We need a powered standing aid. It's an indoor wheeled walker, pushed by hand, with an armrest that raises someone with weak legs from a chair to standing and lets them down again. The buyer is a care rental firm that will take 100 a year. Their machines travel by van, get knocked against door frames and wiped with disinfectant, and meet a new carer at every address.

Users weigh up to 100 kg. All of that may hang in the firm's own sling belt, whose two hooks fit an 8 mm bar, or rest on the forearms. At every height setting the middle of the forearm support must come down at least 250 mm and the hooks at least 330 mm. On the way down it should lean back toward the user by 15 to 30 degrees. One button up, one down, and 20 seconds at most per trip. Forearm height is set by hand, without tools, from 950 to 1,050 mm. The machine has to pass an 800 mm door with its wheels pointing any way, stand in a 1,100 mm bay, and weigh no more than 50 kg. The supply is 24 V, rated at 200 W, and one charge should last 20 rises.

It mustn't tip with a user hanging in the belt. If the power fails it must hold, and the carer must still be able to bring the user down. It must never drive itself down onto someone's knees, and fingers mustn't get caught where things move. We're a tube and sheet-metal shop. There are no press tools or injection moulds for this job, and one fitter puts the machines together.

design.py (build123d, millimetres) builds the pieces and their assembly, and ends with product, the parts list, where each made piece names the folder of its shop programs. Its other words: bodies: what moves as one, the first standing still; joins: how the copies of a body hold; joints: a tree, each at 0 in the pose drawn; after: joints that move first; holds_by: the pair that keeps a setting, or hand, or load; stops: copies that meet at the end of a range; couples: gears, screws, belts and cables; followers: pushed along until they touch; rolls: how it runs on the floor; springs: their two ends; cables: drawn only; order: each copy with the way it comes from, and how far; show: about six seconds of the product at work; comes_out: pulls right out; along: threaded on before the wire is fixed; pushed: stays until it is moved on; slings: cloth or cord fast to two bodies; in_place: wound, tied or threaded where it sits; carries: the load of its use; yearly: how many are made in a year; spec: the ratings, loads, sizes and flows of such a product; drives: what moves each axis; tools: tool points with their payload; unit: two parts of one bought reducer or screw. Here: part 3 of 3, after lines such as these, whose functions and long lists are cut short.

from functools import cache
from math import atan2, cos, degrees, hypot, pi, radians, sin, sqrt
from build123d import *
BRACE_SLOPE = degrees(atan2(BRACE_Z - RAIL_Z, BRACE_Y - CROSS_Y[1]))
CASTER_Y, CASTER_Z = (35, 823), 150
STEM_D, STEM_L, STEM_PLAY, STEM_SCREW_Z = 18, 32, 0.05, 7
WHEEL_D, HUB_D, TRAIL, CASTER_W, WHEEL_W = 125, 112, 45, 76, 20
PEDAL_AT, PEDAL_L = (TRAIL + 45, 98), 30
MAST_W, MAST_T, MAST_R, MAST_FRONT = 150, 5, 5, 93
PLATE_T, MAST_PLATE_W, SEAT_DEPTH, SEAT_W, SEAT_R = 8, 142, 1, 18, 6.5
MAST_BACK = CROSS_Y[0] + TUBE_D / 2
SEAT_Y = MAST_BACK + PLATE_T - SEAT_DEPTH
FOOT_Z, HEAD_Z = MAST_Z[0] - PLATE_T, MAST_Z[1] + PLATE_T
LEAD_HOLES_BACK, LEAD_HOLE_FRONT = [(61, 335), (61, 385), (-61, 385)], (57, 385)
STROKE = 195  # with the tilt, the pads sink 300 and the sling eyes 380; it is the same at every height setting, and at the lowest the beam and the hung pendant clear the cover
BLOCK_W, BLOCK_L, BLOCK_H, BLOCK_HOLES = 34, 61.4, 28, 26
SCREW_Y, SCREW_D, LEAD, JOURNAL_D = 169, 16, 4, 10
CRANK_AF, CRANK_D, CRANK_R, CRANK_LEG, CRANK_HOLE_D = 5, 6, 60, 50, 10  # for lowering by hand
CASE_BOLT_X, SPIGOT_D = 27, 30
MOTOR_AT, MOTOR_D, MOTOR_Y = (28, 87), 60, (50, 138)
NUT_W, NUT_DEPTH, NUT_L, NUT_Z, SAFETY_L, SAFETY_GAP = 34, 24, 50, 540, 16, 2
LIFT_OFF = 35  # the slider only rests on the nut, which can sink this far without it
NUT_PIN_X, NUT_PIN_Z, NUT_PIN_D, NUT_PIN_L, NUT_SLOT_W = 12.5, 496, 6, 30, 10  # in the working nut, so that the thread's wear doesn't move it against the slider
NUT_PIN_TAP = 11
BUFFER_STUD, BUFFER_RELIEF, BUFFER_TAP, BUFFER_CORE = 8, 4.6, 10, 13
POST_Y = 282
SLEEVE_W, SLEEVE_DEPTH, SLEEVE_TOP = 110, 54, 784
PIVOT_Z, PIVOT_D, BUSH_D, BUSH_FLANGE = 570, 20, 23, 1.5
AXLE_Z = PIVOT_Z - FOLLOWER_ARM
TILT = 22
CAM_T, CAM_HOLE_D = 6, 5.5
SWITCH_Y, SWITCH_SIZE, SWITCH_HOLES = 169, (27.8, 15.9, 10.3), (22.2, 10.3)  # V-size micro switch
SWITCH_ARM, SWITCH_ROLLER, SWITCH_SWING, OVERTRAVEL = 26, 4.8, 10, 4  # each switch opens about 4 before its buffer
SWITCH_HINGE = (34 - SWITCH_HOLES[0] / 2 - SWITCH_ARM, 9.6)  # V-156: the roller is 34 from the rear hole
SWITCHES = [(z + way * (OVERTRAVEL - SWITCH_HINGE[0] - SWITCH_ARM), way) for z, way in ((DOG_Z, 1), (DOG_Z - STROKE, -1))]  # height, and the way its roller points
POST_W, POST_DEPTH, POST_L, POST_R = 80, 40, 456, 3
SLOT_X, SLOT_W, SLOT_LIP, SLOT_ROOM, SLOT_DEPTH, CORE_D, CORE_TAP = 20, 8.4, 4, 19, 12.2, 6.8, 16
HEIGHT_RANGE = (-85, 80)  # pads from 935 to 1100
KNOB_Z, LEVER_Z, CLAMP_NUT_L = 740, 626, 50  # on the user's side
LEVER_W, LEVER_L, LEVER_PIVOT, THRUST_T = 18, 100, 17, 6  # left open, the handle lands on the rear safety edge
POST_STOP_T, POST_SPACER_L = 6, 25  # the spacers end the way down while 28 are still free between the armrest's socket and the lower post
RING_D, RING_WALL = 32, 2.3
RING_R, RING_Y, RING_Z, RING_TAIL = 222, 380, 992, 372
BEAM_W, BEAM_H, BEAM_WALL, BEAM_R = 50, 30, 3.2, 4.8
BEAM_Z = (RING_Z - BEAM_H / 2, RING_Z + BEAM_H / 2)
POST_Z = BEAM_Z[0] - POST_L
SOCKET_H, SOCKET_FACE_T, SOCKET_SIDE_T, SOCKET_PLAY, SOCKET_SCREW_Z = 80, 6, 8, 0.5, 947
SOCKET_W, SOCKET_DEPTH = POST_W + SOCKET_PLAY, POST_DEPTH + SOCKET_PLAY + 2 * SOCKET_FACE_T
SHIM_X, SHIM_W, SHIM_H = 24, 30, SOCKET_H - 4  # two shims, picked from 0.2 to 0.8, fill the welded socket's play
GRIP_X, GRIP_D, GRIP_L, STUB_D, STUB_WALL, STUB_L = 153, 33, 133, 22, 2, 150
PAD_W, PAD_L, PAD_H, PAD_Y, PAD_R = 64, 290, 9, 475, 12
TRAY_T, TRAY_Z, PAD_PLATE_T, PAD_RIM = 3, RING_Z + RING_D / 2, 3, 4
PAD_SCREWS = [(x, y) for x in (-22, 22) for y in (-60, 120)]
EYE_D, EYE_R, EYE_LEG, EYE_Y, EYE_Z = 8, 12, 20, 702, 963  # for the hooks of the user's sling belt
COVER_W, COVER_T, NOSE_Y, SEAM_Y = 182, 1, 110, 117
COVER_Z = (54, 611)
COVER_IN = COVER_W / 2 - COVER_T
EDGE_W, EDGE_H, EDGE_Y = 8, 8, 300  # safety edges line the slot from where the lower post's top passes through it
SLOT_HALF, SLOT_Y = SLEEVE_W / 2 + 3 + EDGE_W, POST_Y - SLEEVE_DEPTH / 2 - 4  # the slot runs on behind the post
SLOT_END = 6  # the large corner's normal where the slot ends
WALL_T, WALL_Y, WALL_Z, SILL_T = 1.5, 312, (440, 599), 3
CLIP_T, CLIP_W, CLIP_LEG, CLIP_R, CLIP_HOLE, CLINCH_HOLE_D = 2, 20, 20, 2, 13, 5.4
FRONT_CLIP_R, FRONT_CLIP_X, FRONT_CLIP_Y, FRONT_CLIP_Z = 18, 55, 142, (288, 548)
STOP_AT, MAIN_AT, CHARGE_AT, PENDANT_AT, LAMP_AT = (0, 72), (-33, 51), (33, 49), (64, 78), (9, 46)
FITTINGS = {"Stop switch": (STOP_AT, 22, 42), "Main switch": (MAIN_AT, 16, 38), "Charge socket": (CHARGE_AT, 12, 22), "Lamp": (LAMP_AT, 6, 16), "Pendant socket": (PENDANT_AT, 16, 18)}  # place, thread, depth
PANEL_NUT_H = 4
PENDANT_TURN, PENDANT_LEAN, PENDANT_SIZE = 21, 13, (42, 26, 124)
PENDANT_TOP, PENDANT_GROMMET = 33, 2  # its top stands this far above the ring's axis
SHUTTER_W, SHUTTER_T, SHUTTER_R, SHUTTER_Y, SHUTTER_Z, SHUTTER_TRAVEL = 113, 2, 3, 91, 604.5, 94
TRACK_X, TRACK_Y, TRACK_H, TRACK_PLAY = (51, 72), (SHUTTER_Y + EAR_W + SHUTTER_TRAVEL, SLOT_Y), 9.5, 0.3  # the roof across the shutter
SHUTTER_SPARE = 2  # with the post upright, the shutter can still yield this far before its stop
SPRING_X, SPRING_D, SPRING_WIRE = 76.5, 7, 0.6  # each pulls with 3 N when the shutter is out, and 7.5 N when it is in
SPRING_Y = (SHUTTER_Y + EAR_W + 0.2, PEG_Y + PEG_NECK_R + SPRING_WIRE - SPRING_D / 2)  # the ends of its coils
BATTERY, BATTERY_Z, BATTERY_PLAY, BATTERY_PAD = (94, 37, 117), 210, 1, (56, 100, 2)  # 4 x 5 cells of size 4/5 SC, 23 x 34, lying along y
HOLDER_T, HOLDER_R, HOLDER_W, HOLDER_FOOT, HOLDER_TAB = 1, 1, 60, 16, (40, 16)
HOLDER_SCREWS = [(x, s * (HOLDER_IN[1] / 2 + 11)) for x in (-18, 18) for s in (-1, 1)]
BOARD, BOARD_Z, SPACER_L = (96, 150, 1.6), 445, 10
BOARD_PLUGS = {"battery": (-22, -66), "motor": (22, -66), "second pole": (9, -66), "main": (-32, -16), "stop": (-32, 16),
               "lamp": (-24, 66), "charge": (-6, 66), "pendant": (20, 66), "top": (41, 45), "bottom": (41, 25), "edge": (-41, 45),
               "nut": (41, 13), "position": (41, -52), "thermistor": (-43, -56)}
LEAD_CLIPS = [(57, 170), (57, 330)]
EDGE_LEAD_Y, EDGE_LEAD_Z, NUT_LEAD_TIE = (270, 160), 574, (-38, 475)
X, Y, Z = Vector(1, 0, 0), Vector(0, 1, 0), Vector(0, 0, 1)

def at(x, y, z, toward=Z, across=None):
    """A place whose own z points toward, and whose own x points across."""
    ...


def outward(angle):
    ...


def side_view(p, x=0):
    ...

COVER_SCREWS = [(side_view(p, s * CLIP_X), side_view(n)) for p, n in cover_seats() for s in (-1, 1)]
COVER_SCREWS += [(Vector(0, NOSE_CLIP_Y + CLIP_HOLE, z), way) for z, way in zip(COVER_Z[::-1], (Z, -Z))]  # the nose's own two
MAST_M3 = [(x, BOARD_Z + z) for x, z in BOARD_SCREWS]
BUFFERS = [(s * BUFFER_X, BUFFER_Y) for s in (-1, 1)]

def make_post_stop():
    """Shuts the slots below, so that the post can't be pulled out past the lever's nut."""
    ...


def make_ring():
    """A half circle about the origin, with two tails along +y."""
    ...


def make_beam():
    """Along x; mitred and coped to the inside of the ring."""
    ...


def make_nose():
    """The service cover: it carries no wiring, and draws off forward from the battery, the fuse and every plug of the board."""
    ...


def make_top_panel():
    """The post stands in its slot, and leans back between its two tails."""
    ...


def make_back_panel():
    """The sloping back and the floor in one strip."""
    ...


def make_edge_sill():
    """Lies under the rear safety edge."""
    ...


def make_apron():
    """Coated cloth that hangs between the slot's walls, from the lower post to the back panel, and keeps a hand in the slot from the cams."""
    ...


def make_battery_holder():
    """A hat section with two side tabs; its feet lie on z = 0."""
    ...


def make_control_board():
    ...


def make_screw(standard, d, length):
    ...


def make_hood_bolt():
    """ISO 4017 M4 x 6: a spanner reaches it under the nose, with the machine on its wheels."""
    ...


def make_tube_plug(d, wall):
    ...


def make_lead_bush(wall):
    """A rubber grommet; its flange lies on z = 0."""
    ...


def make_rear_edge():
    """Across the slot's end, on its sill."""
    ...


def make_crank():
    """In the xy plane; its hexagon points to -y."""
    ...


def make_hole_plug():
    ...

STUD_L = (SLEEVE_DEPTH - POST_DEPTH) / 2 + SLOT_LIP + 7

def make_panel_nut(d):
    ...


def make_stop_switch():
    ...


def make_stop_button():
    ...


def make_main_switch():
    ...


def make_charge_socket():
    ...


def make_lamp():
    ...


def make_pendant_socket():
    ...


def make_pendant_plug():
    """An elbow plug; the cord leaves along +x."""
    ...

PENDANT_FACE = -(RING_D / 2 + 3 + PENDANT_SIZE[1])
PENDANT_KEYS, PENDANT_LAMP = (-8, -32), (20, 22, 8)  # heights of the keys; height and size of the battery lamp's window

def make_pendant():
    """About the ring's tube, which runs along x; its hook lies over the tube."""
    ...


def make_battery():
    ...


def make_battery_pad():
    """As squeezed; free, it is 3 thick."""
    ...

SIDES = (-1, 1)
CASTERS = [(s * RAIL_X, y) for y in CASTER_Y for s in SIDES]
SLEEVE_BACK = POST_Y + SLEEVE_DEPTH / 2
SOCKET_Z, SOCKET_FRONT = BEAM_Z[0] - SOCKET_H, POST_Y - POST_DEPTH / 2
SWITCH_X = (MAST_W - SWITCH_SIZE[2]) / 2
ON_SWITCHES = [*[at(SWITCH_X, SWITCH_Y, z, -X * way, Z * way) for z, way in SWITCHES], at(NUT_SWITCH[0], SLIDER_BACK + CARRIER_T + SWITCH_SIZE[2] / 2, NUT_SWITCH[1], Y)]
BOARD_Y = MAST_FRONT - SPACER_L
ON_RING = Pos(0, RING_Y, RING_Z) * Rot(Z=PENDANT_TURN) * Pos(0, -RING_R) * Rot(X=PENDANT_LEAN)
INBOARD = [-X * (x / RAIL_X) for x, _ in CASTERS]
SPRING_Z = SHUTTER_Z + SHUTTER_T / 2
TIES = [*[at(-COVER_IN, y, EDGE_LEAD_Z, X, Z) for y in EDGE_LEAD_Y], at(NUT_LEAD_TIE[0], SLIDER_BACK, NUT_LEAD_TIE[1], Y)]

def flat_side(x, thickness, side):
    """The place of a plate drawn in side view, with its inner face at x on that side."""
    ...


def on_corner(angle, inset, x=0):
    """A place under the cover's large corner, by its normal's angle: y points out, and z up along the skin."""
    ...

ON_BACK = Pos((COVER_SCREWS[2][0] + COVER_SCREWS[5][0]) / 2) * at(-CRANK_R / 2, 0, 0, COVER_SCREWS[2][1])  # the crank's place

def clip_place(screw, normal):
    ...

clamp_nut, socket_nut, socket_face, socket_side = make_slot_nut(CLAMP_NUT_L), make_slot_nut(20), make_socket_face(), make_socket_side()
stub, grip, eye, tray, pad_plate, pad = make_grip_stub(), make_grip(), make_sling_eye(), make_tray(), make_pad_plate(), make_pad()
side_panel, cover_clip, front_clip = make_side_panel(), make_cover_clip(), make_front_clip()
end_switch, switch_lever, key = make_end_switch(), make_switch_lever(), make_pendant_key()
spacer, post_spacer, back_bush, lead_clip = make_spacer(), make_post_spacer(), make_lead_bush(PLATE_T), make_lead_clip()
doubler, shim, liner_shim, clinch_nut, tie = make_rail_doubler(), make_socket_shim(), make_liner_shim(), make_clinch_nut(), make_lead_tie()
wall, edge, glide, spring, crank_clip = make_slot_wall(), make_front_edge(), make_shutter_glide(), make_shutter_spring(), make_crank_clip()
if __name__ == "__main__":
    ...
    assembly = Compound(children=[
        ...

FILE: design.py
        at(0, POST_Y, POST_Z - POST_STOP_T) * make_post_stop(),  # Post stop-1
        *[at(s * SLOT_X, POST_Y, POST_Z - POST_STOP_T - POST_SPACER_L) * post_spacer for s in SIDES],  # Post spacer
        *[at(s * SLOT_X, POST_Y, POST_Z - POST_STOP_T - POST_SPACER_L, -Z) * make_screw("ISO7380", 8, 45) for s in SIDES],  # Post screw
        *[at(s * SLOT_X, POST_Y + way * (POST_DEPTH / 2 - SLOT_LIP), SOCKET_SCREW_Z, Y * way) * socket_nut for way in SIDES for s in SIDES],  # Socket nut
        *[at(s * SLOT_X, POST_Y + (SOCKET_PLAY + way * SOCKET_DEPTH) / 2, SOCKET_SCREW_Z, Y * way) * make_screw("ISO7380", 8, 16) for way in SIDES for s in SIDES],  # Socket screw
        *[at(s * SHIM_X, POST_Y + POST_DEPTH / 2 + SOCKET_PLAY, SOCKET_Z, -Y) * shim for s in SIDES],  # Socket shim
        *[at(0, y, SOCKET_Z, -Y) * socket_face for y in (SOCKET_FRONT, SOCKET_FRONT + POST_DEPTH + SOCKET_PLAY + SOCKET_FACE_T)],  # Socket face
        *[Pos(0, POST_Y + SOCKET_PLAY / 2, SOCKET_Z) * flat_side(SOCKET_W / 2, SOCKET_SIDE_T, s) * socket_side for s in SIDES],  # Socket side
        at(0, POST_Y, RING_Z) * make_beam(),  # Beam-1
        at(0, RING_Y, RING_Z) * make_ring(),  # Ring-1
        *[at(s * RING_R, RING_Y + RING_TAIL, RING_Z, Y) * make_tube_plug(RING_D, RING_WALL) for s in SIDES],  # Ring plug
        *[at(s * GRIP_X, POST_Y, BEAM_Z[0] + BEAM_WALL) * stub for s in SIDES],  # Grip stub
        *[at(s * GRIP_X, POST_Y, BEAM_Z[1]) * grip for s in SIDES],  # Grip
        *[at(s * RING_R, EYE_Y, EYE_Z, X) * eye for s in SIDES],  # Sling eye
        *[at(s * RING_R, PAD_Y, TRAY_Z) * tray for s in SIDES],  # Tray
        *[at(s * RING_R, PAD_Y, TRAY_Z + TRAY_T) * pad_plate for s in SIDES],  # Pad plate
        *[at(s * RING_R, PAD_Y, TRAY_Z + TRAY_T) * pad for s in SIDES],  # Pad
        *[at(s * RING_R + x, PAD_Y + y, TRAY_Z, -Z) * make_screw("ISO7380", 3, 6) for s in SIDES for x, y in PAD_SCREWS],  # Pad screw
        ON_RING * make_pendant(),  # Pendant-1
        *[ON_RING * at(0, PENDANT_FACE, z, -Y, X * way) * key for z, way in zip(PENDANT_KEYS, (1, -1))],  # Pendant key
        at(0, MAST_FRONT - BATTERY[1] / 2, BATTERY_Z) * make_battery(),  # Battery-1
        at(0, MAST_FRONT - BATTERY[1], BATTERY_Z, -Y) * make_battery_pad(),  # Battery pad-1
        at(0, MAST_FRONT, BATTERY_Z, -Y) * make_battery_holder(),  # Battery holder-1
        *[at(x, MAST_FRONT - HOLDER_T, BATTERY_Z + z, -Y) * make_screw("ISO7380", 4, 6) for x, z in HOLDER_SCREWS],  # Holder screw
        *[at(x, MAST_FRONT, z, -Y) * spacer for x, z in MAST_M3],  # Spacer
        at(0, BOARD_Y, BOARD_Z, -Y) * make_control_board(),  # Control board-1
        *[at(x, BOARD_Y - BOARD[2], z, -Y) * make_screw("ISO7380", 3, 6) for x, z in MAST_M3],  # Board screw
        *[at(x, MAST_BACK + PLATE_T, z, Y) * back_bush for x, z in LEAD_HOLES_BACK],  # Back lead bush
        at(LEAD_HOLE_FRONT[0], MAST_FRONT, LEAD_HOLE_FRONT[1], -Y) * make_lead_bush(MAST_T),  # Front lead bush-1
        *[at(x, MAST_FRONT, z, -Y) * lead_clip for x, z in LEAD_CLIPS],  # Lead clip
        *[at(x, MAST_FRONT - 2, z + 12, -Y) * make_screw("ISO7380", 4, 6) for x, z in LEAD_CLIPS],  # Clip screw
        *[flat_side(COVER_IN, COVER_T, s) * side_panel for s in SIDES],  # Side panel
        *[at(s * COVER_IN, MAST_FRONT - CLIP_T, z, -Z * s, -X * s) * front_clip for z in FRONT_CLIP_Z for s in SIDES],  # Front clip
        *[at(s * FRONT_CLIP_X, MAST_FRONT - CLIP_T, z, -Y) * make_screw("ISO7380", 4, 6) for z in FRONT_CLIP_Z for s in SIDES],  # Clip screw
        *[clip_place(p, n) * cover_clip for p, n in COVER_SCREWS],  # Cover clip
        *[at(*(p - n * (COVER_T + CLIP_T)), -n) * clinch_nut for p, n in COVER_SCREWS],  # Clinch nut
        *[at(*p, n) * make_screw("ISO7380", 4, 6) for p, n in COVER_SCREWS[:-1]],  # Cover screw
        at(*COVER_SCREWS[-1][0], -Z) * make_hood_bolt(),  # Hood bolt-1
        at(0, 0, 0) * make_nose(),  # Nose-1
        at(0, 0, 0) * make_top_panel(),  # Top panel-1
        at(0, 0, 0) * make_back_panel(),  # Back panel-1
        at(0, SCREW_Y, COVER_Z[1]) * make_hole_plug(),  # Hole plug-1
        ON_BACK * Pos(Z=CRANK_D / 2 + 2) * make_crank(),  # Crank-1
        *[ON_BACK * Pos(x, y) * crank_clip for x, y in ((0, -CRANK_LEG / 2), (CRANK_R, CRANK_LEG / 2))],  # Crank clip
        *[flat_side(SLOT_HALF, WALL_T, s) * wall for s in SIDES],  # Slot wall
        on_corner(SLOT_END, COVER_T) * Pos(Z=-SILL_T) * make_edge_sill(),  # Edge sill-1
        *[at(s * (SLOT_HALF - EDGE_W / 2), 0, 0) * edge for s in SIDES],  # Front edge
        on_corner(SLOT_END, 0) * make_rear_edge(),  # Rear edge-1
        at(0, 0, 0) * make_apron(),  # Apron-1
        *[place * tie for place in TIES],  # Lead tie
        at(*STOP_AT, COVER_Z[1]) * make_stop_switch(),  # Stop switch-1
        at(*STOP_AT, COVER_Z[1]) * make_stop_button(),  # Stop button-1
        at(*MAIN_AT, COVER_Z[1]) * make_main_switch(),  # Main switch-1
        at(*CHARGE_AT, COVER_Z[1]) * make_charge_socket(),  # Charge socket-1
        at(*LAMP_AT, COVER_Z[1]) * make_lamp(),  # Lamp-1
        at(*PENDANT_AT, COVER_Z[1]) * make_pendant_socket(),  # Pendant socket-1
        at(*STOP_AT, COVER_Z[1] - COVER_T) * make_panel_nut(22),  # Stop nut-1
        *[at(*place, COVER_Z[1] - COVER_T) * make_panel_nut(16) for place in (MAIN_AT, PENDANT_AT)],  # Panel nut
        at(*CHARGE_AT, COVER_Z[1] - COVER_T) * make_panel_nut(12),  # Charge nut-1
        at(*LAMP_AT, COVER_Z[1] - COVER_T) * make_panel_nut(6),  # Lamp nut-1
        Location((*PENDANT_AT, COVER_Z[1]), 35) * make_pendant_plug(),  # Pendant plug-1
    ])


# ---------------------------------------------------------------- product

def copies(name, first, last=None):
    """copies("Pin", 3) is Pin-1 to Pin-3; copies("Pin", 2, 3) is Pin-2 and Pin-3."""
    return [f"{name}-{k}" for k in (range(first, last + 1) if last else range(1, first + 1))]


def made(material, finish, *names, **more):
    return {n: {"folder": n.lower().replace(" ", "_"), "material": material, "finish": finish, **more} for n in names}


def bought(name, finish, material, grams, **more):
    return {"bought": name, "finish": finish, "material": material, "grams": grams, **more}


def thread(male, d, pitch, start, end):
    return {"male": male, "d": d, "pitch": pitch, "from": start, "to": end}


def barrel(d):
    return [thread(True, d, 0.75, [0, 0, 0], [0, 0, -10])]


def put(names, way, travel):
    return {"put": [names] if isinstance(names, str) else names, "from": list(way), "travel": travel}


def pair(name, travel, first=1, each=1):
    """The left copies go in from the left, the right ones from the right."""
    return [put(copies(name, first + k * each, first + k * each + each - 1), X * s, travel) for k, s in enumerate(SIDES)]

def group(name, first, *steps):
    return {"group": name, "steps": [{"put": [first]}, *steps]}


def hinge(name, on, moves, place, axis, **more):
    return {"name": name, "type": "hinge", "on": on, "moves": moves, "at": list(place), "axis": list(axis), **more}


def lead(d, *points, finish="black rubber"):
    """A cable on the frame through (place, heading) pairs."""
    return {"d": d, "finish": finish, "through": [["frame", list(p), list(w)] for p, w in points]}


WHITE, STEEL, BLACK = "#eeece6 paint", "structural steel S355", "black plastic"
CASTER = "twin-wheel caster 125 mm, plain stem 18 x 32 with M5 cross hole, 100 kg; rear ones fixed in the trailing direction, with parking lock"
ACTUATOR = "open push-only lead screw actuator Tr16x4 with crank socket, 18:1 worm gearbox with brake spring and 10-turn 10k position potentiometer geared 6:1, motor 24 V 150 W, 3000 N at 12.5 mm/s"
FOLLOWER, CAM_LEVER = "sealed needle cam follower CF10-1, 26 x 12", "cam lever M8, 100 long, with adjustable self-locking thrust plate"
END_SWITCH, STOP = "micro switch V-156 with roller lever, 15 A", "emergency stop switch 22 mm, latching, two poles, normally closed, 24 V 16 A"
SPRING_PIN, SAFETY_EDGE = "slotted spring pin ISO 8752 6 x 12", "pressure-sensitive safety edge 8 x 8, EPDM, self-adhesive back, made to length, with two plugs"
PENDANT, GAS_SPRING = "hand pendant 24 V, two keys and battery lamp, with hook", "gas spring 6/15, 130 N, stroke 200, lengthened cylinder, plain rod end, damped in compression to 30 mm/s at 500 N"
CORNERS = ["front left", "front right", "rear left", "rear right"]
CASTER_BODIES = copies("Front caster body", 2) + copies("Rear caster body", 2)
PEDALS = [(f"park {side}", f"Park pedal-{k + 1}", k) for k, side in enumerate(("left", "right"))]


def caster_parts(k):
    return [f"Caster stem-{k + 1}", CASTER_BODIES[k], f"Caster wheels-{k + 1}", *copies("Tyre", 2 * k + 1, 2 * k + 2), *[p for _, p, side in PEDALS if side == k - 2]]


def into_board(plug):
    """Straight into a plug, whose body is 26 high on the power leads and 14 on the others."""
    x, z = BOARD_PLUGS[plug]
    return [((x, BOARD_Y - BOARD[2] - off, BOARD_Z + z), Y) for off in (26 if plug in ("battery", "motor", "main", "stop", "second pole") else 14, 0)]


def on(place, way, *point):
    """A point and a heading, both given in a place's own axes."""
    here = place * Pos(*point or (0, 0, 0))
    return here.position, (here * Pos(way)).position - here.position


def slack(down, up, z):
    """A half turn that hangs from height z between two places in plan."""
    a, b = Vector(*down, z), Vector(*up, z)
    return [(a, -Z), ((a + b) / 2 - Z * (b - a).length / 2, (b - a).normalized()), (b, Z)]


def panel_lead(d, fitting_name, plug, *loop, aside=0):
    (x, y), _, depth = FITTINGS[fitting_name]
    return lead(d, ((x + aside, y, COVER_Z[1] - depth), -Z), *slack(*loop), *into_board(plug))


def edge_link(side):
    """From a front edge's lower end to the rear edge, with a plug in its middle."""
    start, end = on_corner(SLOT_END + 8, EDGE_H, side * (SLOT_HALF - EDGE_W / 2)), on_corner(SLOT_END + 2, EDGE_H, side * 42)
    return lead(3, on(start, -Y), on(on_corner(SLOT_END + 5, EDGE_H + 12, side * 52), -X * side), on(end, Y))


def to_board(plug, across, up):
    """Out of the mast's front, by its own corner of the grommet."""
    x, z = LEAD_HOLE_FRONT[0] + across, LEAD_HOLE_FRONT[1] + up
    return [((x, MAST_FRONT + 8, z), -Y), ((x, MAST_FRONT - 4, z), -Y), ((x - 6 + 2 * up + 3 * across, 58, z + 45), Z), *into_board(plug)]


def switch_lead(switch, hole, aside, plug):
    """From an end switch's tabs through the hollow mast to the board."""
    (z, way), (x, high) = SWITCHES[switch], LEAD_HOLES_BACK[hole]
    inside = [((x - 2, 124, (high + LEAD_HOLE_FRONT[1]) / 2), Z)] if high < LEAD_HOLE_FRONT[1] else []
    return lead(3, ((SWITCH_X, SWITCH_Y + 2, z - way * (SWITCH_SIZE[0] / 2 + 8)), -Z * way), ((x + 3, 171, high + way * 14), -Z * way), ((x, SEAT_Y + 3, high), -Y), ((x, MAST_BACK - 3, high), -Y), *inside,
                *to_board(plug, 1, aside))


def nut_lead():
    """It leaves the slider downward, and rolls in a loop beside the left rail."""
    (x, z), moving, fixed = LEAD_HOLES_BACK[2], (-57, 177), (-70, 160)
    riding = [on(ON_SWITCHES[2], -X, -SWITCH_SIZE[0] / 2 - 8, 2), ((-42, 203, 500), -Z), on(TIES[2], Y, 0, 0, 4), ((-39, 196, 440), -Z), ((*moving, 395), -Z)]
    standing = lead(3, *slack(moving, fixed, 285), ((-69, 164, z - 40), Z), ((x - 2, 169, z - 11), Z), ((x, SEAT_Y + 3, z), -Y), ((x, MAST_BACK - 3, z), -Y), ((0, 124, z), X), *to_board("nut", -2.2, 0))
    return {**standing, "through": [["slider", list(p), list(w)] for p, w in riding] + standing["through"]}


def coiled_cord(radius=6, pitch=7):
    """It hangs from the pendant, loops beside the cover, and rises to the elbow plug."""
    start = ON_RING * Pos(0, PENDANT_FACE + PENDANT_SIZE[1] / 2, PENDANT_TOP - PENDANT_SIZE[2] - PENDANT_GROMMET)
    end = Vector(*PENDANT_AT, COVER_Z[1] + 19) + outward(35) * 24
    way = Spline((89, 188, 858), (97, 192, 810), (99, 197, 745), (103, 206, 622), (108, 198, 560), (112, 170, 528), (110, 138, 552), (103, 112, 612))
    count = round(way.length / pitch) * 4
    points = [["armrest", list(start.position), list((start * Pos(Z=-1)).position - start.position)]]
    for k in range(count + 1):
        along = way % (k / count)
        u = (X - along * along.X).normalized()
        out, onward = [u * cos(a) + along.cross(u) * sin(a) for a in (k * pi / 2, (k + 1) * pi / 2)]
        points.append(["armrest" if k < 0.7 * count else "frame", list(way @ (k / count) + out * radius), list(onward + along * (pitch / (2 * pi * radius)))])
    return points + [["frame", list(end), list(-outward(35))]]


LEAD_X, LEAD_Y = LEAD_CLIPS[0][0], MAST_FRONT - 6.5

product = {
    "name": "Powered standing aid",
    "yearly": 100,
    "pieces": {
        **made(STEEL, WHITE, "Rail", "Rail doubler", "Cross tube", "Brace", "Caster socket", "Mast plate", "Cap plate", "Sleeve side", "Sleeve front", "Sleeve back",
               "Follower axle", "Socket face", "Socket side", "Beam", "Ring", "Grip stub", "Sling eye", "Tray"),
        **made("mild steel S235", WHITE, "Mast channel"),
        **made(STEEL, "zinc steel", "Head plate", "Slider plate", "Cheek", "Nut bridge", "Trip dog", "Switch carrier", "Post stop"),
        **made("steel DC01", WHITE, "Top panel", "Slot wall", "Lever keeper"),
        **made("steel DC01", "zinc steel", "Battery holder", "Pad plate"),
        **made("steel C45", "blackened steel", "Cam plate", "Pivot pin"),
        **made("free-cutting steel 11SMnPb30", "zinc steel", "Buffer post", threads=[thread(True, 6, 1, [0, 0, -2], [0, 0, -BUFFER_STUD])]),
        **made(STEEL, WHITE, "Foot plate", threads=[thread(False, 6, 1, [x, y, PLATE_T], [x, y, 0]) for x, y in BUFFERS]),
        **made("phenolic laminate", "#8b8072 plastic", "Liner"),
        **made("PET", "white plastic", "Liner shim"),
        **made("stainless steel 304", "stainless steel", "Scale", "Socket shim"),
        **made("aluminium 6063-T6", "aluminium", "Post", "Cam tie"),
        **made("aluminium 5052-H32", WHITE, "Shutter", "Side panel", "Nose", "Back panel", "Cover clip", "Front clip", "Edge sill"),
        **made("PA12", "white plastic", "Shutter track"),
        **made("foam", "black rubber", "Pad"),
        **made("fabric", "#b9b9b5 plastic", "Apron"),
        **made("FR4", "green plastic", "Control board"),
        "Caster stem": bought(CASTER, "white plastic", "steel", 170, threads=[thread(False, 5, 0.8, *[[s * STEM_D / 2, 0, CASTER_Z + STEM_SCREW_Z] for s in SIDES])]),
        "Front caster body": bought(CASTER, "#e6e6e2 plastic", "PA6", 250),
        "Rear caster body": bought(CASTER, "#e6e6e2 plastic", "PA6", 300),
        "Caster wheels": bought(CASTER, "#dededa plastic", "PA6", 320),
        "Tyre": bought(CASTER, "#4c4d52 plastic", "polyurethane", 65),
        "Park pedal": bought(CASTER, "#b5372f plastic", "PA6", 10),
        "Tube plug": bought("ribbed tube plug for 34 x 2.3", "black rubber", "TPE", 6),
        "Ring plug": bought("ribbed tube plug for 32 x 2.3", "black rubber", "TPE", 5),
        "Gear case": bought(ACTUATOR, "aluminium", "aluminium", 750, threads=[thread(False, 8, 1.25, [s * CASE_BOLT_X, 0, 0], [s * CASE_BOLT_X, 0, -15]) for s in SIDES]),
        "Motor": bought(ACTUATOR, "black paint", "steel", 1150),
        "Lead screw": bought(ACTUATOR, "steel", "steel", 620),
        "Lift nut": bought(ACTUATOR, "bronze", "bronze", 265, threads=[thread(False, 5, 0.8, *[[NUT_PIN_X, NUT_DEPTH / 2 - y, NUT_PIN_Z - NUT_Z] for y in (0, NUT_PIN_TAP)])]),
        "Safety nut": bought(ACTUATOR, "steel", "steel", 80),
        "Nut pin": bought("shoulder screw ISO 7379 6 x 30, M5", "blackened steel", "steel", 10, threads=[thread(True, 5, 0.8, [0, 0, 0], [0, 0, -9.5])]),
        "Crank": bought("hexagon crank key 5 mm, throw 60", "zinc steel", "steel", 33),
        "Crank clip": bought("self-adhesive nylon clip for 6 mm rod", "white plastic", "PA6", 1, flexible=True),
        "Hole plug": bought("flat blanking plug for 10 mm hole", "#eeece6 plastic", "LDPE", 0.3),
        "Gas tube": bought(GAS_SPRING, "black paint", "steel", 170),
        "Gas rod": bought(GAS_SPRING, "chrome", "steel", 50),
        "Shutter spring": bought("extension spring 0.6 x 7, free length 60, 0.047 N/mm, half loops", "stainless steel", "stainless spring steel 301", 4, flexible=True),
        "Shutter glide": bought("self-adhesive UHMW-PE glide strip 19 x 1.5", "white plastic", "UHMW-PE", 1),
        "Guide rail": bought("profile rail HGR15 x 392", "steel", "hardened steel", 570),
        "Guide block": bought("linear guide ball block HGH15CA", "steel", "hardened steel", 180, threads=[
            thread(False, 4, 0.7, [u * BLOCK_HOLES / 2, v * BLOCK_HOLES / 2, BLOCK_H], [u * BLOCK_HOLES / 2, v * BLOCK_HOLES / 2, BLOCK_H - 5]) for u in SIDES for v in SIDES]),
        "Top bush": bought("wrapped dry bush 10 x 12 x 8", "bronze", "bronze", 2),
        "Pivot bush": bought("flanged dry bush 20 x 23 x 11.5", "bronze", "bronze", 13),
        "Buffer": bought("rubber buffer 15 x 20 with M5 stud", "black rubber", "rubber", 7, threads=[thread(True, 5, 0.8, [0, 0, 0], [0, 0, -7])]),
        "Follower stud": bought(FOLLOWER, "steel", "hardened steel", 32, threads=[thread(True, 10, 1.25, [0, 0, -11], [0, 0, -23])]),
        "Follower roller": bought(FOLLOWER, "steel", "hardened steel", 28),
        "End switch": bought(END_SWITCH, BLACK, "PBT", 7),
        "Switch lever": bought(END_SWITCH, "stainless steel", "stainless steel", 1),
        "Clamp nut": bought("T-slot nut M8, slot 8, 50 long, with spring ball", "zinc steel", "steel", 40, threads=[thread(False, 8, 1.25, [0, 0, 2.5], [0, 0, -7.4])]),
        "Socket nut": bought("T-slot nut M8, slot 8, 20 long, with spring ball", "zinc steel", "steel", 14, threads=[thread(False, 8, 1.25, [0, 0, 2.5], [0, 0, -7.4])]),
        "Knob": bought("torque-limiting clamp knob 60, 5 N m, M8 stud", BLACK, "PA6 and steel", 120, threads=[thread(True, 8, 1.25, [0, 0, 0], [0, 0, -STUD_L])]),
        "Lever stud": bought(CAM_LEVER, "blackened steel", "steel", 30, threads=[thread(True, 8, 1.25, [0, 0, 0], [0, 0, -STUD_L])]),
        "Lever": bought(CAM_LEVER, "black paint", "zinc", 85),
        "Thrust plate": bought(CAM_LEVER, "blackened steel", "steel", 9),
        "Grip": bought("rubber hand grip 33 x 133 for 22 mm tube", "black rubber", "rubber", 70),
        "Pendant": bought(PENDANT, BLACK, "ABS", 150),
        "Pendant key": bought(PENDANT, "white plastic", "ABS", 1),
        "Pendant plug": bought("elbow plug M12, 5 poles, keyed", BLACK, "TPU", 20),
        "Pendant socket": bought("panel socket, 5 poles, M16 barrel", BLACK, "PA6", 15, threads=barrel(16)),
        "Stop switch": bought(STOP, BLACK, "PA6", 40, threads=barrel(22)),
        "Stop button": bought(STOP, "#d8261c plastic", "PA6", 8),
        "Main switch": bought("rotary main switch 16 mm, 24 V 16 A", BLACK, "PA6", 30, threads=barrel(16)),
        "Charge socket": bought("charging panel socket 30 V 2 A with cap, 4 poles", BLACK, "PA6", 10, threads=barrel(12)),
        "Lamp": bought("panel LED lamp 24 V 10 mA, 6 mm", BLACK, "PC", 3, threads=barrel(6)),
        **{name: bought(f"panel nut M{d} x 0.75", "zinc steel", "brass", d / 4, threads=[thread(False, d, 0.75, [0, 0, 0], [0, 0, -PANEL_NUT_H])])
           for name, d in (("Stop nut", 22), ("Panel nut", 16), ("Charge nut", 12), ("Lamp nut", 6))},
        "Battery": bought("NiMH battery pack 24 V 1.85 Ah, 20 high-rate cells 4/5 SC of 7 mOhm, 20 A continuous, insulated in shrink sleeve, with thermistor, thermal cut-out and leads", "#2c6e49 plastic", "cells", 880),
        "Battery pad": bought("self-adhesive EPDM foam pad 56 x 100 x 3", "black rubber", "foam", 2),
        "Spacer": bought("hexagon spacer M3 x 10, male and female", "brass", "brass", 2, threads=[thread(True, 3, 0.5, [0, 0, 0], [0, 0, -5]), thread(False, 3, 0.5, [0, 0, SPACER_L], [0, 0, SPACER_L - 6.5])]),
        "Post spacer": bought("round steel spacer 14 x 8.4 x 25", "zinc steel", "steel", 19),
        "Back lead bush": bought("rubber grommet for 12 mm hole, 8 mm wall", "black rubber", "rubber", 1),
        "Front lead bush": bought("rubber grommet for 12 mm hole, 5 mm wall", "black rubber", "rubber", 1),
        "Front edge": bought(SAFETY_EDGE + ", 200", "#dcdcd8 plastic", "rubber EPDM", 15),
        "Rear edge": bought(SAFETY_EDGE + ", 115", "#dcdcd8 plastic", "rubber EPDM", 10),
        "Lead tie": bought("self-adhesive nylon cable tie base with tie", "white plastic", "PA6", 1),
        "Lead clip": bought("nylon cable clip, screwed", "white plastic", "PA6", 1),
        "Cam pin": bought(SPRING_PIN, "blackened steel", "spring steel", 2),
        "Case bolt": {"bought": "ISO4762 M8x20"},
        "Rail screw": {"bought": "ISO4762 M4x16"},
        "Block screw": {"bought": "ISO4762 M4x16"},
        "Stem screw": {"bought": "ISO10642 M5x16", "finish": WHITE},
        "Head pin": bought(SPRING_PIN, "blackened steel", "spring steel", 2),
        "Track screw": {"bought": "ISO7380 M3x8"},
        "Tie screw": {"bought": "ISO7380 M5x16"},
        "Carrier screw": {"bought": "ISO7380 M5x12"},
        "Keeper screw": {"bought": "ISO7380 M4x6"},
        "Hood bolt": {"bought": "ISO4017 M4x6"},
        "Switch screw": {"bought": "ISO4762 M3x16"},
        "Liner pin": bought(SPRING_PIN, "blackened steel", "spring steel", 2),
        "Head screw": {"bought": "ISO7380 M6x16"},
        "Cam screw": {"bought": "ISO7380 M5x12"},
        "Pin screw": {"bought": "ISO10642 M4x12"},
        "Dog screw": {"bought": "ISO7380 M4x12"},
        "Post screw": {"bought": "ISO7380 M8x45"},
        "Socket screw": {"bought": "ISO7380 M8x16", "finish": WHITE},
        "Pad screw": {"bought": "ISO7380 M3x6"},
        "Holder screw": {"bought": "ISO7380 M4x6"},
        "Clip screw": {"bought": "ISO7380 M4x6"},
        "Cover screw": {"bought": "ISO7380 M4x6", "finish": WHITE},
        "Clinch nut": {"bought": "CLINCH M4"},
        "Board screw": {"bought": "ISO7380 M3x6"},
    },
    "bodies": {
        "frame": ["Mast channel-1"],
        "screw": ["Lead screw-1"],
        "nut": ["Lift nut-1", "Safety nut-1", "Nut pin-1"],
        "slider": ["Slider plate-1", "Nut bridge-1", "Trip dog-1", "Switch carrier-1", "End switch-3", "Lead tie-3", *copies("Cheek", 2), *copies("Guide block", 4), *copies("Block screw", 16),
                   *copies("Switch screw", 5, 6), *copies("Carrier screw", 2), *copies("Dog screw", 2), *copies("Pivot pin", 2), *copies("Pin screw", 6)],
        "shutter": ["Shutter-1", *copies("Shutter glide", 2)],
        "lower post": ["Sleeve front-1", "Sleeve back-1", "Follower axle-1", "Scale-1", "Apron-1", "Gas rod-1", "Lever keeper-1", "Lever stud-1", *copies("Sleeve side", 2), *copies("Pivot bush", 2),
                       *copies("Follower stud", 2), *copies("Liner", 2), *copies("Liner shim", 2), *copies("Liner pin", 4), *copies("Clamp nut", 2), *copies("Keeper screw", 2)],
        "armrest": ["Post-1", "Post stop-1", "Gas tube-1", "Scale-2", "Beam-1", "Ring-1", "Pendant-1", *copies("Ring plug", 2), *copies("Pad screw", 8), *copies("Socket nut", 4), *copies("Socket screw", 4),
                    *[c for n in ("Post screw", "Post spacer", "Socket shim", "Socket face", "Socket side", "Grip stub", "Grip", "Sling eye", "Tray", "Pad plate", "Pad", "Pendant key") for c in copies(n, 2)]],
        "left roller": ["Follower roller-1"],
        "right roller": ["Follower roller-2"],
        "knob": ["Knob-1"],
        "thrust plate": ["Thrust plate-1"],
        "lever": ["Lever-1"],
        "stop button": ["Stop button-1"],
        "top switch": ["Switch lever-1"],
        "bottom switch": ["Switch lever-2"],
        "nut switch": ["Switch lever-3"],
        **{f"{c} caster": [CASTER_BODIES[k]] for k, c in enumerate(CORNERS[:2])},  # the rear ones are fast on the frame
        **{f"{c} wheels": caster_parts(k)[2:5] for k, c in enumerate(CORNERS)},
        **{f"{name} pedal": [copy] for name, copy, _ in PEDALS},
    },
    "joins": [
        # MIG welds, in jigs
        *[["Mast channel-1", c, "weld"] for c in ("Cross tube-1", "Brace-1", "Mast plate-1", "Foot plate-1", "Cap plate-1")],
        ["Mast plate-1", "Foot plate-1", "weld"], ["Brace-1", "Cross tube-2", "weld"],
        *[[r, c, "weld"] for r in copies("Rail", 2) for c in copies("Cross tube", 2)],
        *[[f"Rail-{k % 2 + 1}", c, "weld"] for k, c in enumerate(copies("Caster socket", 4) + copies("Rail doubler", 2))],
        *[["Slider plate-1", c, "weld"] for c in ("Cheek-1", "Cheek-2", "Nut bridge-1")],
        *[[s, c, "weld"] for s in copies("Sleeve side", 2) for c in ("Sleeve front-1", "Sleeve back-1", "Follower axle-1")],
        *[[s, c, "weld"] for s in copies("Socket side", 2) for c in (*copies("Socket face", 2), "Beam-1")],
        *[["Beam-1", c, "weld"] for c in ("Ring-1", *copies("Grip stub", 2), *copies("Socket face", 2))],
        *[["Ring-1", c, "weld"] for c in copies("Sling eye", 2) + copies("Tray", 2)],
        # the slot's walls, its sill and the clips are TIG tacked
        *[["Nose-1", c, "weld"] for c in copies("Cover clip", 11, 12)], *[["Top panel-1", c, "weld"] for c in copies("Slot wall", 2)], ["Back panel-1", "Edge sill-1", "weld"],
        *[[f"Side panel-{k % 2 + 1}", c, "weld"] for k, c in enumerate(copies("Front clip", 4) + copies("Cover clip", 10))],
        *[[clip, nut, "press"] for clip, nut in zip(copies("Cover clip", 12), copies("Clinch nut", 12))],
        *[[host, c, "press"] for host, c in zip(copies("Rail", 2) * 2 + ["Ring-1"] * 2, copies("Tube plug", 4) + copies("Ring plug", 2))],
        *[[f"Sleeve side-{k}", f"Pivot bush-{k}", "press"] for k in (1, 2)],
        *[[f"Sleeve side-{k // 2 + 1}", c, "press"] for k, c in enumerate(copies("Liner pin", 4))],
        *[["Mast channel-1", c, "press"] for c in (*copies("Cam pin", 4), "Front lead bush-1")],
        *[["Mast plate-1", c, "press"] for c in copies("Back lead bush", 3)],
        ["Head plate-1", "Top bush-1", "press"], *[["Cap plate-1", c, "press"] for c in copies("Head pin", 2)], ["Top panel-1", "Hole plug-1", "snap"],
        ["Pendant socket-1", "Pendant plug-1", "press"],  # pushed in, and held by its coupling ring
        *[[f"Slot wall-{k}", f"Front edge-{k}", "glue"] for k in (1, 2)], ["Edge sill-1", "Rear edge-1", "glue"], ["Battery holder-1", "Battery pad-1", "glue"],
        *[[host, c, "glue"] for host, c in zip(["Side panel-1"] * 2 + ["Slider plate-1"], copies("Lead tie", 3))],
        *[["Shutter-1", c, "glue"] for c in copies("Shutter glide", 2)],
        *[join for c in copies("Crank clip", 2) for join in (["Back panel-1", c, "glue"], [c, "Crank-1", "snap"])],
        ["Back panel-1", "Apron-1", "glue"], ["Sleeve back-1", "Apron-1", "glue"],  # by self-adhesive hook-and-loop tape
        *[[f"Grip stub-{k}", f"Grip-{k}", "press"] for k in (1, 2)],
        *[[f"Pad plate-{k}", f"Pad-{k}", "glue"] for k in (1, 2)],
        ["Sleeve front-1", "Scale-1", "glue"], ["Post-1", "Scale-2", "glue"],
        ["Follower axle-1", "Gas rod-1", "rests"],  # its own force keeps it in its seat
        ["Ring-1", "Pendant-1", "snap"],  # its hook
        *[["Pendant-1", c, "glue"] for c in copies("Pendant key", 2)],  # self-adhesive membrane keys
    ],
    "joints": [
        {"name": "lift", "type": "slide", "on": "frame", "moves": "nut", "at": [0, SCREW_Y, NUT_Z], "axis": [0, 0, 1], "range": [-STROKE, 0]},
        # The drive can't pull: what stops the armrest on its way down bears only its weight, and the nut's switch then ends the lowering.
        {"name": "lift off", "type": "slide", "on": "nut", "moves": "slider", "at": [0, SCREW_Y, NUT_Z], "axis": [0, 0, 1], "range": [0, LIFT_OFF], "after": {"lift": -100}, "holds_by": "load"},
        {"name": "shutter", "type": "slide", "on": "frame", "moves": "shutter", "at": [0, sum(TRACK_Y) / 2, SPRING_Z], "axis": [0, 1, 0], "range": [-SHUTTER_SPARE, SHUTTER_TRAVEL], "after": {"lift": -STROKE}},
        hinge("screw", "frame", "screw", (0, SCREW_Y, FOOT_Z), Z),
        hinge("tilt", "slider", "lower post", (0, POST_Y, PIVOT_Z), -X, range=[0, TILT]),
        *[hinge(f"{side} roller", "lower post", f"{side} roller", (s * (MAST_W + CAM_T) / 2, POST_Y, AXLE_Z), X) for s, side in zip(SIDES, ("left", "right"))],
        {"name": "height", "type": "slide", "on": "lower post", "moves": "armrest", "at": [0, POST_Y, SLEEVE_TOP], "axis": [0, 0, 1], "range": list(HEIGHT_RANGE),
         "after": {"knob": 360, "lever": 90}, "holds_by": ["Clamp nut-1", "Post-1"]},
        {"name": "knob", "type": "screw", "on": "lower post", "moves": "knob", "at": [SLOT_X, SLEEVE_BACK, KNOB_Z], "axis": [0, 1, 0], "pitch": 1.25, "range": [0, 2880], "comes_out": True},
        hinge("lever setting", "lower post", "thrust plate", (-SLOT_X, SLEEVE_BACK, LEVER_Z), Y, after={"lever": 90}, holds_by=["Thrust plate-1", "Lever stud-1"]),
        hinge("lever", "lower post", "lever", (-SLOT_X, SLEEVE_BACK + LEVER_PIVOT, LEVER_Z), -X, range=[0, 90], holds_by=["Lever-1", "Lever stud-1"]),
        {"name": "stop", "type": "slide", "on": "frame", "moves": "stop button", "at": [*STOP_AT, COVER_Z[1]], "axis": [0, 0, 1], "range": [-4, 0], "holds_by": ["Stop button-1", "Stop switch-1"]},
        *[hinge(name, body, name, *on(place, Z, *SWITCH_HINGE), range=swing) for place, (name, body, swing) in zip(ON_SWITCHES, (
            ("top switch", "frame", [0, SWITCH_SWING]), ("bottom switch", "frame", [-SWITCH_SWING - 0.1, 0]), ("nut switch", "slider", [0, SWITCH_SWING])))],
        *[hinge(f"{c} swivel", "frame", f"{c} caster", (x, y, CASTER_Z), Z) for c, (x, y) in zip(CORNERS[:2], CASTERS)],
        *[hinge(f"{c} wheel", f"{c} caster" if c in CORNERS[:2] else "frame", f"{c} wheels", (x, y + TRAIL, WHEEL_D / 2), X) for c, (x, y) in zip(CORNERS, CASTERS)],
        *[hinge(name, "frame", f"{name} pedal", (CASTERS[k + 2][0], CASTER_Y[1] + PEDAL_AT[0], PEDAL_AT[1]), -X, range=[0, 12], holds_by=[copy, CASTER_BODIES[k + 2]]) for name, copy, k in PEDALS],
    ],
    "stops": [
        {"joint": "lift", "at": 0, "between": ["Slider plate-1", "Buffer-3"]},
        {"joint": "lift", "at": -STROKE, "between": ["Slider plate-1", "Buffer-1"]},
        {"joint": "lift off", "at": 0, "between": ["Nut bridge-1", "Lift nut-1"]},
        {"joint": "lift off", "at": LIFT_OFF, "between": ["Slider plate-1", "Nut pin-1"]},
        {"joint": "shutter", "at": -SHUTTER_SPARE, "between": ["Shutter-1", "Head plate-1"]},
        {"joint": "shutter", "at": SHUTTER_TRAVEL, "between": ["Shutter-1", "Shutter track-1"]},
        {"joint": "height", "at": HEIGHT_RANGE[0], "between": ["Post screw-1", "Follower axle-1"]},
        {"joint": "height", "at": HEIGHT_RANGE[1], "between": ["Post stop-1", "Clamp nut-2"]},
    ],
    "couples": [{"follows": "screw", "drive": "lift", "ratio": -360 / LEAD, "between": ["Lead screw-1", "Lift nut-1"], "unit": True}],
    "followers": [{"joint": "tilt", "between": ["Follower roller-1", "Cam plate-1"], "pushed": True},
                  {"joint": "top switch", "between": ["Switch lever-1", "Trip dog-1"], "toward": 1},
                  {"joint": "bottom switch", "between": ["Switch lever-2", "Trip dog-1"], "toward": 1},
                  {"joint": "nut switch", "between": ["Switch lever-3", "Nut pin-1"], "toward": 1},
                  {"joint": "shutter", "between": ["Shutter glide-1", "Sleeve front-1"], "toward": 1}],
    "springs": [{"copy": f"Shutter spring-{k + 1}", "from": ["shutter", [s * SPRING_X, SPRING_Y[0], SPRING_Z]], "to": ["frame", [s * SPRING_X, SPRING_Y[1], SPRING_Z]]} for k, s in enumerate(SIDES)],
    "slings": [["Apron-1", "frame", "lower post"]],  # it goes down with the post, and folds inside the back panel
    # 150 W at 3375 rpm is 0.42 N m; through the worm (18:1, 65%) and the screw (39%) that is 3000 N at 12.5 mm/s. With 100 kg in the sling the cams make it 2500 N at the bottom, 1200 N at the top.
    "drives": [{"joint": "lift", "by": ["Motor-1", "Lead screw-1"], "rated": 3000, "peak": 4400, "speed": 12.5, "brake": True}],
    "tools": [{"on": "Ring-1", "at": [0, EYE_Y, EYE_Z], "payload_kg": 100}],
    # The rear casters are fixed with the wheels trailing, at y 868, so the lowered eyes (y 844 at most) stay inside the wheelbase.
    "rolls": {"along": [0, -1, 0], "wheels": [[f"{c} wheel", f"Tyre-{2 * k + 1}"] for k, c in enumerate(CORNERS)]},
    "carries": [{"on": copies("Sling eye", 2), "newtons": 1000}, {"on": copies("Pad", 2), "newtons": 1000}],
    # Supply: 24 V from the NiMH pack, 8.5 A rated, 12.5 A at most, through the board's 15 A fuse, the main switch and the stop switch to the relays; 5 V, 15 mA from the board's regulator.
    # With its fuse and leads the pack has 0.17 Ohm: half charged, it gives 24 V at the 7.1 A of a 100 kg lift, and 23 V at 12.5 A.
    # The charge is judged at rest, and a lift once begun is finished. Under 22 V the controller only lowers; under 20 V, or idle for ten minutes, it sleeps with lamp and sensors off (0.1 mA).
    # Charge: J5, from the outside NiMH charger, 1 A, 30 V, which sees the pack through a 2 A fuse, and its thermistor (J14) on a pole of its own; it ends by -dV, temperature or time. The fourth pole locks the drive.
    # Motor: relays K1 and K2 with soft-start transistor Q1, plug J2, 2 x 1.5 mm2; it is shorted, and so braked, when both relays are off.
    # Position: J13, the actuator's potentiometer, which is geared to the screw (8 of its 10 turns for the stroke) and so reads true after a stop, a sleep or a lowering by crank.
    # By it the current limit follows the cams at 1.5 times the rated load: 3700 N at the bottom, 1700 N at the top. With a broken lead it reads out of range, and the controller only lowers.
    # Main switch: J3, 2 x 1.5 mm2. Stop switch: one pole, on J4, cuts the motor's supply, which the controller reads; the other, on J11, opens the motor's short,
    # so that the crank turns it freely: 49 turns lower the user without power. Both 2 x 1.5 mm2.
    # Top switch: J7, in the lifting relay's coil circuit. Bottom switch J8 and nut switch J12: in series in the lowering relay's. The controller reads both circuits.
    # Pendant keys and battery lamp: J6, through the panel socket and the coiled cord. Power lamp: J9.
    # Safety edges: J10, all three in one loop that ends in an 8k2 plug; a touch stops the lift and backs it off.
    # The top panel is lifted only with the nose and the back panel off, and its leads unplugged at the board and at the edges.
    "cables": [
        lead(6, ((-37, 75, BATTERY_Z + BATTERY[2] / 2), Z), ((-18, 38, 350), Z), *into_board("battery")),
        lead(3, ((-41, 66, BATTERY_Z + BATTERY[2] / 2), Z), ((-44, 52, 366), Z), *into_board("thermistor")),
        lead(6, ((MOTOR_AT[0] + 14, 62, MOTOR_AT[1] + 26.5), (0.47, 0, 0.88)), ((LEAD_X, LEAD_Y, 163), Z), ((LEAD_X, LEAD_Y, 177), Z), ((LEAD_X, 80, 288), Z),
             ((LEAD_X, LEAD_Y, 323), Z), ((LEAD_X, LEAD_Y, 335), Z), ((52, 66, 356), (-0.3, -1, 0.4)), ((36, 38, 368), (-1, 0, 0.4)), *into_board("motor")),
        lead(3, ((MOTOR_AT[0] + 8, 58, MOTOR_AT[1] + 28.9), (0.27, 0, 0.96)), ((LEAD_X, 76, 165), Z), ((LEAD_X + 6, 76, 288), Z), ((LEAD_X + 4, 62, 362), Z), ((50, 52, 388), (-1, 0, 0.6)), *into_board("position")),
        panel_lead(6, "Main switch", "main", (-58, 52), (-28, 30), 370),
        panel_lead(6, "Stop switch", "stop", (20, 34), (-16, 28), 400, aside=-4),
        panel_lead(6, "Stop switch", "second pole", (38, 48), (8, 26), 356, aside=4),
        panel_lead(3, "Lamp", "lamp", (-4, 44), (-22, 52), 420),
        panel_lead(4, "Charge socket", "charge", (32, 34), (6, 52), 432),
        panel_lead(4, "Pendant socket", "pendant", (62, 52), (38, 52), 425),
        lead(3, ((EDGE_W / 2 - SLOT_HALF, EDGE_Y + 6, COVER_Z[1] - EDGE_H), -Z), ((-72, EDGE_Y + 7, 585), (-1, 0, -1)), *slack((-80, 310), (-84, 288), 500), ((-86, 286, 558), Z),
             *[on(place, Y, 0, 0, 4) for place in TIES[:2]], ((-82, 100, EDGE_LEAD_Z), -Y), ((-70, 76, 556), -Z), *slack((-66, 68), (-44, 60), 475), *into_board("edge")),
        *[edge_link(s) for s in SIDES],
        switch_lead(0, 1, 2, "top"), switch_lead(1, 0, -2, "bottom"), nut_lead(),
        {"d": 4, "finish": "black rubber", "through": coiled_cord()},
    ],
    # Follower studs, buffers, and all screws but those of the cover go in with medium thread locker.
    "order": [
        {"put": ["Mast channel-1"]},
        put("Cross tube-1", Y, 40), put("Brace-1", Y, 40), put("Mast plate-1", Y, 30), put("Foot plate-1", -Z, 20), put("Cap plate-1", Z, 20),  # the mast is machined at this stage
        put("Cross tube-2", side_view(-outward(BRACE_SLOPE)), 30),
        *[step for k, s in enumerate(SIDES) for step in (group(f"rail {k + 1}", f"Rail-{k + 1}", put(f"Rail doubler-{k + 1}", Y, 590)), put(f"@rail {k + 1}", X * s, 30))],
        put(copies("Caster socket", 4), -Z, 30),
        put(copies("Tube plug", 2), -Y, 20), put(copies("Tube plug", 3, 4), Y, 20),
        *[step for k in range(4) for step in (put(caster_parts(k), -Z, 35), put(f"Stem screw-{k + 1}", INBOARD[k], 20))],
        put(copies("Back lead bush", 3), Y, 15), put("Front lead bush-1", -Y, 15),
        {"put": ["Gear case-1", "Motor-1", "Lead screw-1", "Lift nut-1", "Safety nut-1"], "path": [[0, 135, 0], [60, 0, 0], [0, 0, 560]]},
        put(copies("Case bolt", 2), Z, 480), put(copies("Guide rail", 2), Z, 420), put(copies("Rail screw", 14), Y, 40),
        put(copies("Buffer post", 2), Z, 480), put(copies("Buffer", 2), Z, 440),
        put(["Guide block-1", "Guide block-3"], Z, 160), put(["Guide block-2", "Guide block-4"], Z, 100),
        group("slider", "Slider plate-1", *pair("Cheek", 20), put("Nut bridge-1", -Y, 30), put("Trip dog-1", X, 20), put(copies("Dog screw", 2), X, 20), put("Lead tie-3", Y, 10)),
        put("@slider", Z, 170), put(copies("Block screw", 16), Y, 130), put("Nut pin-1", Y, 130),
        group("nut switch", "Switch carrier-1", put(["End switch-3", "Switch lever-3"], Y, 15), put(copies("Switch screw", 5, 6), Y, 25)),
        {"put": ["@nut switch"], "path": [[0, 0, 3], [0, 130, 0]]}, put(copies("Carrier screw", 2), Y, 130),  # it is slid down onto the pin until the switch clicks, and 1 further
        group("head", "Head plate-1", put("Top bush-1", Z, 15), put(copies("Buffer", 3, 4), -Z, 15)),
        put("@head", Z, 40), put(copies("Head screw", 4), Z, 25), put(copies("Head pin", 2), Z, 25),
        group("shutter", "Shutter-1", put(copies("Shutter glide", 2), Y, 15), put("Shutter track-1", Y, 170), {"put": copies("Shutter spring", 2), "in_place": "threaded"}),
        {"put": ["@shutter"], "path": [[0, 40, 0], [0, 0, 100]]}, put(copies("Track screw", 6), Z, 20),
        group("lower post", "Sleeve front-1", *pair("Sleeve side", 20), put("Sleeve back-1", Y, 20), put("Follower axle-1", X, 150), *pair("Pivot bush", 20),
              put(copies("Liner shim", 2), Z, 400), put(copies("Liner", 2), Z, 400), *pair("Liner pin", 20, each=2), put("Scale-1", -Y, 10)),
        put("@lower post", Y, 70), *pair("Pivot pin", 30), *pair("Pin screw", 20, each=3),
        group("right cam", "Cam plate-2", put(copies("End switch", 2) + copies("Switch lever", 2), -X, 15), put(copies("Switch screw", 4), -X, 25)),
        *[{"put": [name], "path": [[s * 30, 0, 0], [0, 45, 0], [0, 0, 700]]} for name, s in zip(("Cam plate-1", "@right cam"), SIDES)],
        *pair("Cam pin", 20, each=2), *pair("Cam screw", 25, each=5),
        put("Cam tie-1", Y, 45), *pair("Tie screw", 25, each=2),
        *[put([f"Follower stud-{k + 1}", f"Follower roller-{k + 1}"], X * s, 40) for k, s in enumerate(SIDES)],
        put("Battery-1", -Y, 20), group("holder", "Battery holder-1", put("Battery pad-1", Y, 45)), put("@holder", -Y, 45), put(copies("Holder screw", 4), -Y, 50),
        put(copies("Spacer", 6), -Y, 15), put("Control board-1", -Y, 20), put(copies("Board screw", 6), -Y, 15),
        put(copies("Lead clip", 2), -Y, 15), put(copies("Clip screw", 2), -Y, 20),
        group("upper post", "Post-1", put("Post stop-1", -Z, 10), put(copies("Post spacer", 2), -Z, 10), put(copies("Post screw", 2), -Z, 50), put("Scale-2", Y, 10),
              put(copies("Clamp nut", 2), Z, 380), put(["Gas rod-1", "Gas tube-1"], Z, 600)),
        put("@upper post", Z, 400),  # the spring balls keep the clamp nuts where their holes will be; the funnel leads the gas spring's rod into its seat
        put("Knob-1", Y, 30), put(["Lever stud-1", "Lever-1", "Thrust plate-1"], Y, 30), put("Lever keeper-1", Y, 35), put(copies("Keeper screw", 2), Y, 35), put(copies("Socket nut", 4), Z, 50),
        group("armrest", "Beam-1", put("Ring-1", -Y, 60), put(copies("Socket side", 2), -Z, 20), put("Socket face-1", -Y, 20), put("Socket face-2", Y, 20),
              put(copies("Grip stub", 2), Z, 40), put(copies("Sling eye", 2), -Z, 20), put(copies("Tray", 2), Z, 20),
              put(copies("Pad plate", 2), Z, 15), put(copies("Pad screw", 8), -Z, 40), put(copies("Pad", 2), Z, 15), put(copies("Grip", 2), Z, 140), put(copies("Ring plug", 2), Y, 20)),
        put("@armrest", Z, 100), put(copies("Socket screw", 2), -Y, 25), put(copies("Socket shim", 2), -Z, 90), put(copies("Socket screw", 3, 4), Y, 25),
        *[step for k, s in enumerate(SIDES) for step in (
            group(f"side {k + 1}", f"Side panel-{k + 1}", put(copies("Front clip", 4)[k::2] + copies("Cover clip", 10)[k::2], -X * s, 15),
                  *[put(f"Clinch nut-{n + 1}", -COVER_SCREWS[n][1], 10) for n in range(k, 10, 2)]),
            {"put": [f"@side {k + 1}"], "path": [[s * 60, 0, 0], [0, 58, 0], [0, 0, 200], [0, 800, 0]]})],
        put(copies("Clip screw", 3, 6), -Y, 20), put(copies("Lead tie", 2), X, 8),
        group("top", "Top panel-1", put(copies("Slot wall", 2), -Z, 30), put(copies("Front edge", 2), Z, 30), put("Hole plug-1", Z, 10), put(["Stop switch-1", "Stop button-1"], Z, 50),
              put(["Main switch-1", "Charge socket-1", "Lamp-1", "Pendant socket-1"], Z, 50), put(["Stop nut-1", "Charge nut-1", "Lamp nut-1", *copies("Panel nut", 2)], -Z, 50)),
        {"put": ["@top"], "path": [[0, 0, 196], [0, -480, 0]]},  # its leads are plugged in once it is down, while the front is still open
        put("Apron-1", Y, 150), group("back", "Back panel-1", put("Edge sill-1", -Y, 20), put("Rear edge-1", Z, 20)),
        {"put": ["@back"], "path": [[0, 40, -17], [0, -240, -574]]},
        *[put(copies("Cover screw", k + 1, k + 2), COVER_SCREWS[k][1], 15) for k in range(0, 10, 2)],
        group("nose", "Nose-1", put(copies("Cover clip", 11, 12), Y, 15), put("Clinch nut-11", -Z, 10), put("Clinch nut-12", Z, 10)),
        put("@nose", -Y, 130), put("Cover screw-11", Z, 15), put("Hood bolt-1", -Z, 15),
        put(copies("Crank clip", 2), COVER_SCREWS[2][1], 10), put("Crank-1", COVER_SCREWS[2][1], 15),
        put("Pendant plug-1", Z, 20), put(["Pendant-1", *copies("Pendant key", 2)], (ON_RING * Pos(Z=1)).position - ON_RING.position, 150),
    ],
    "show": [
        {"move": {"lift": -STROKE}, "seconds": 1.8},
        {"move": {"lift": 0}, "seconds": 1.8},
        {"move": {"knob": 360, "lever": 90}, "seconds": 0.4},
        {"move": {"height": 60}, "seconds": 0.6},
        {"move": {"knob": 0, "lever": 0}, "seconds": 0.4},
        {"move": {"roll": 400}, "seconds": 1.5},
    ],
    "spec": {"size": [600, 943, None], "grams": 50000, "volts": 24, "watts": 200},
}
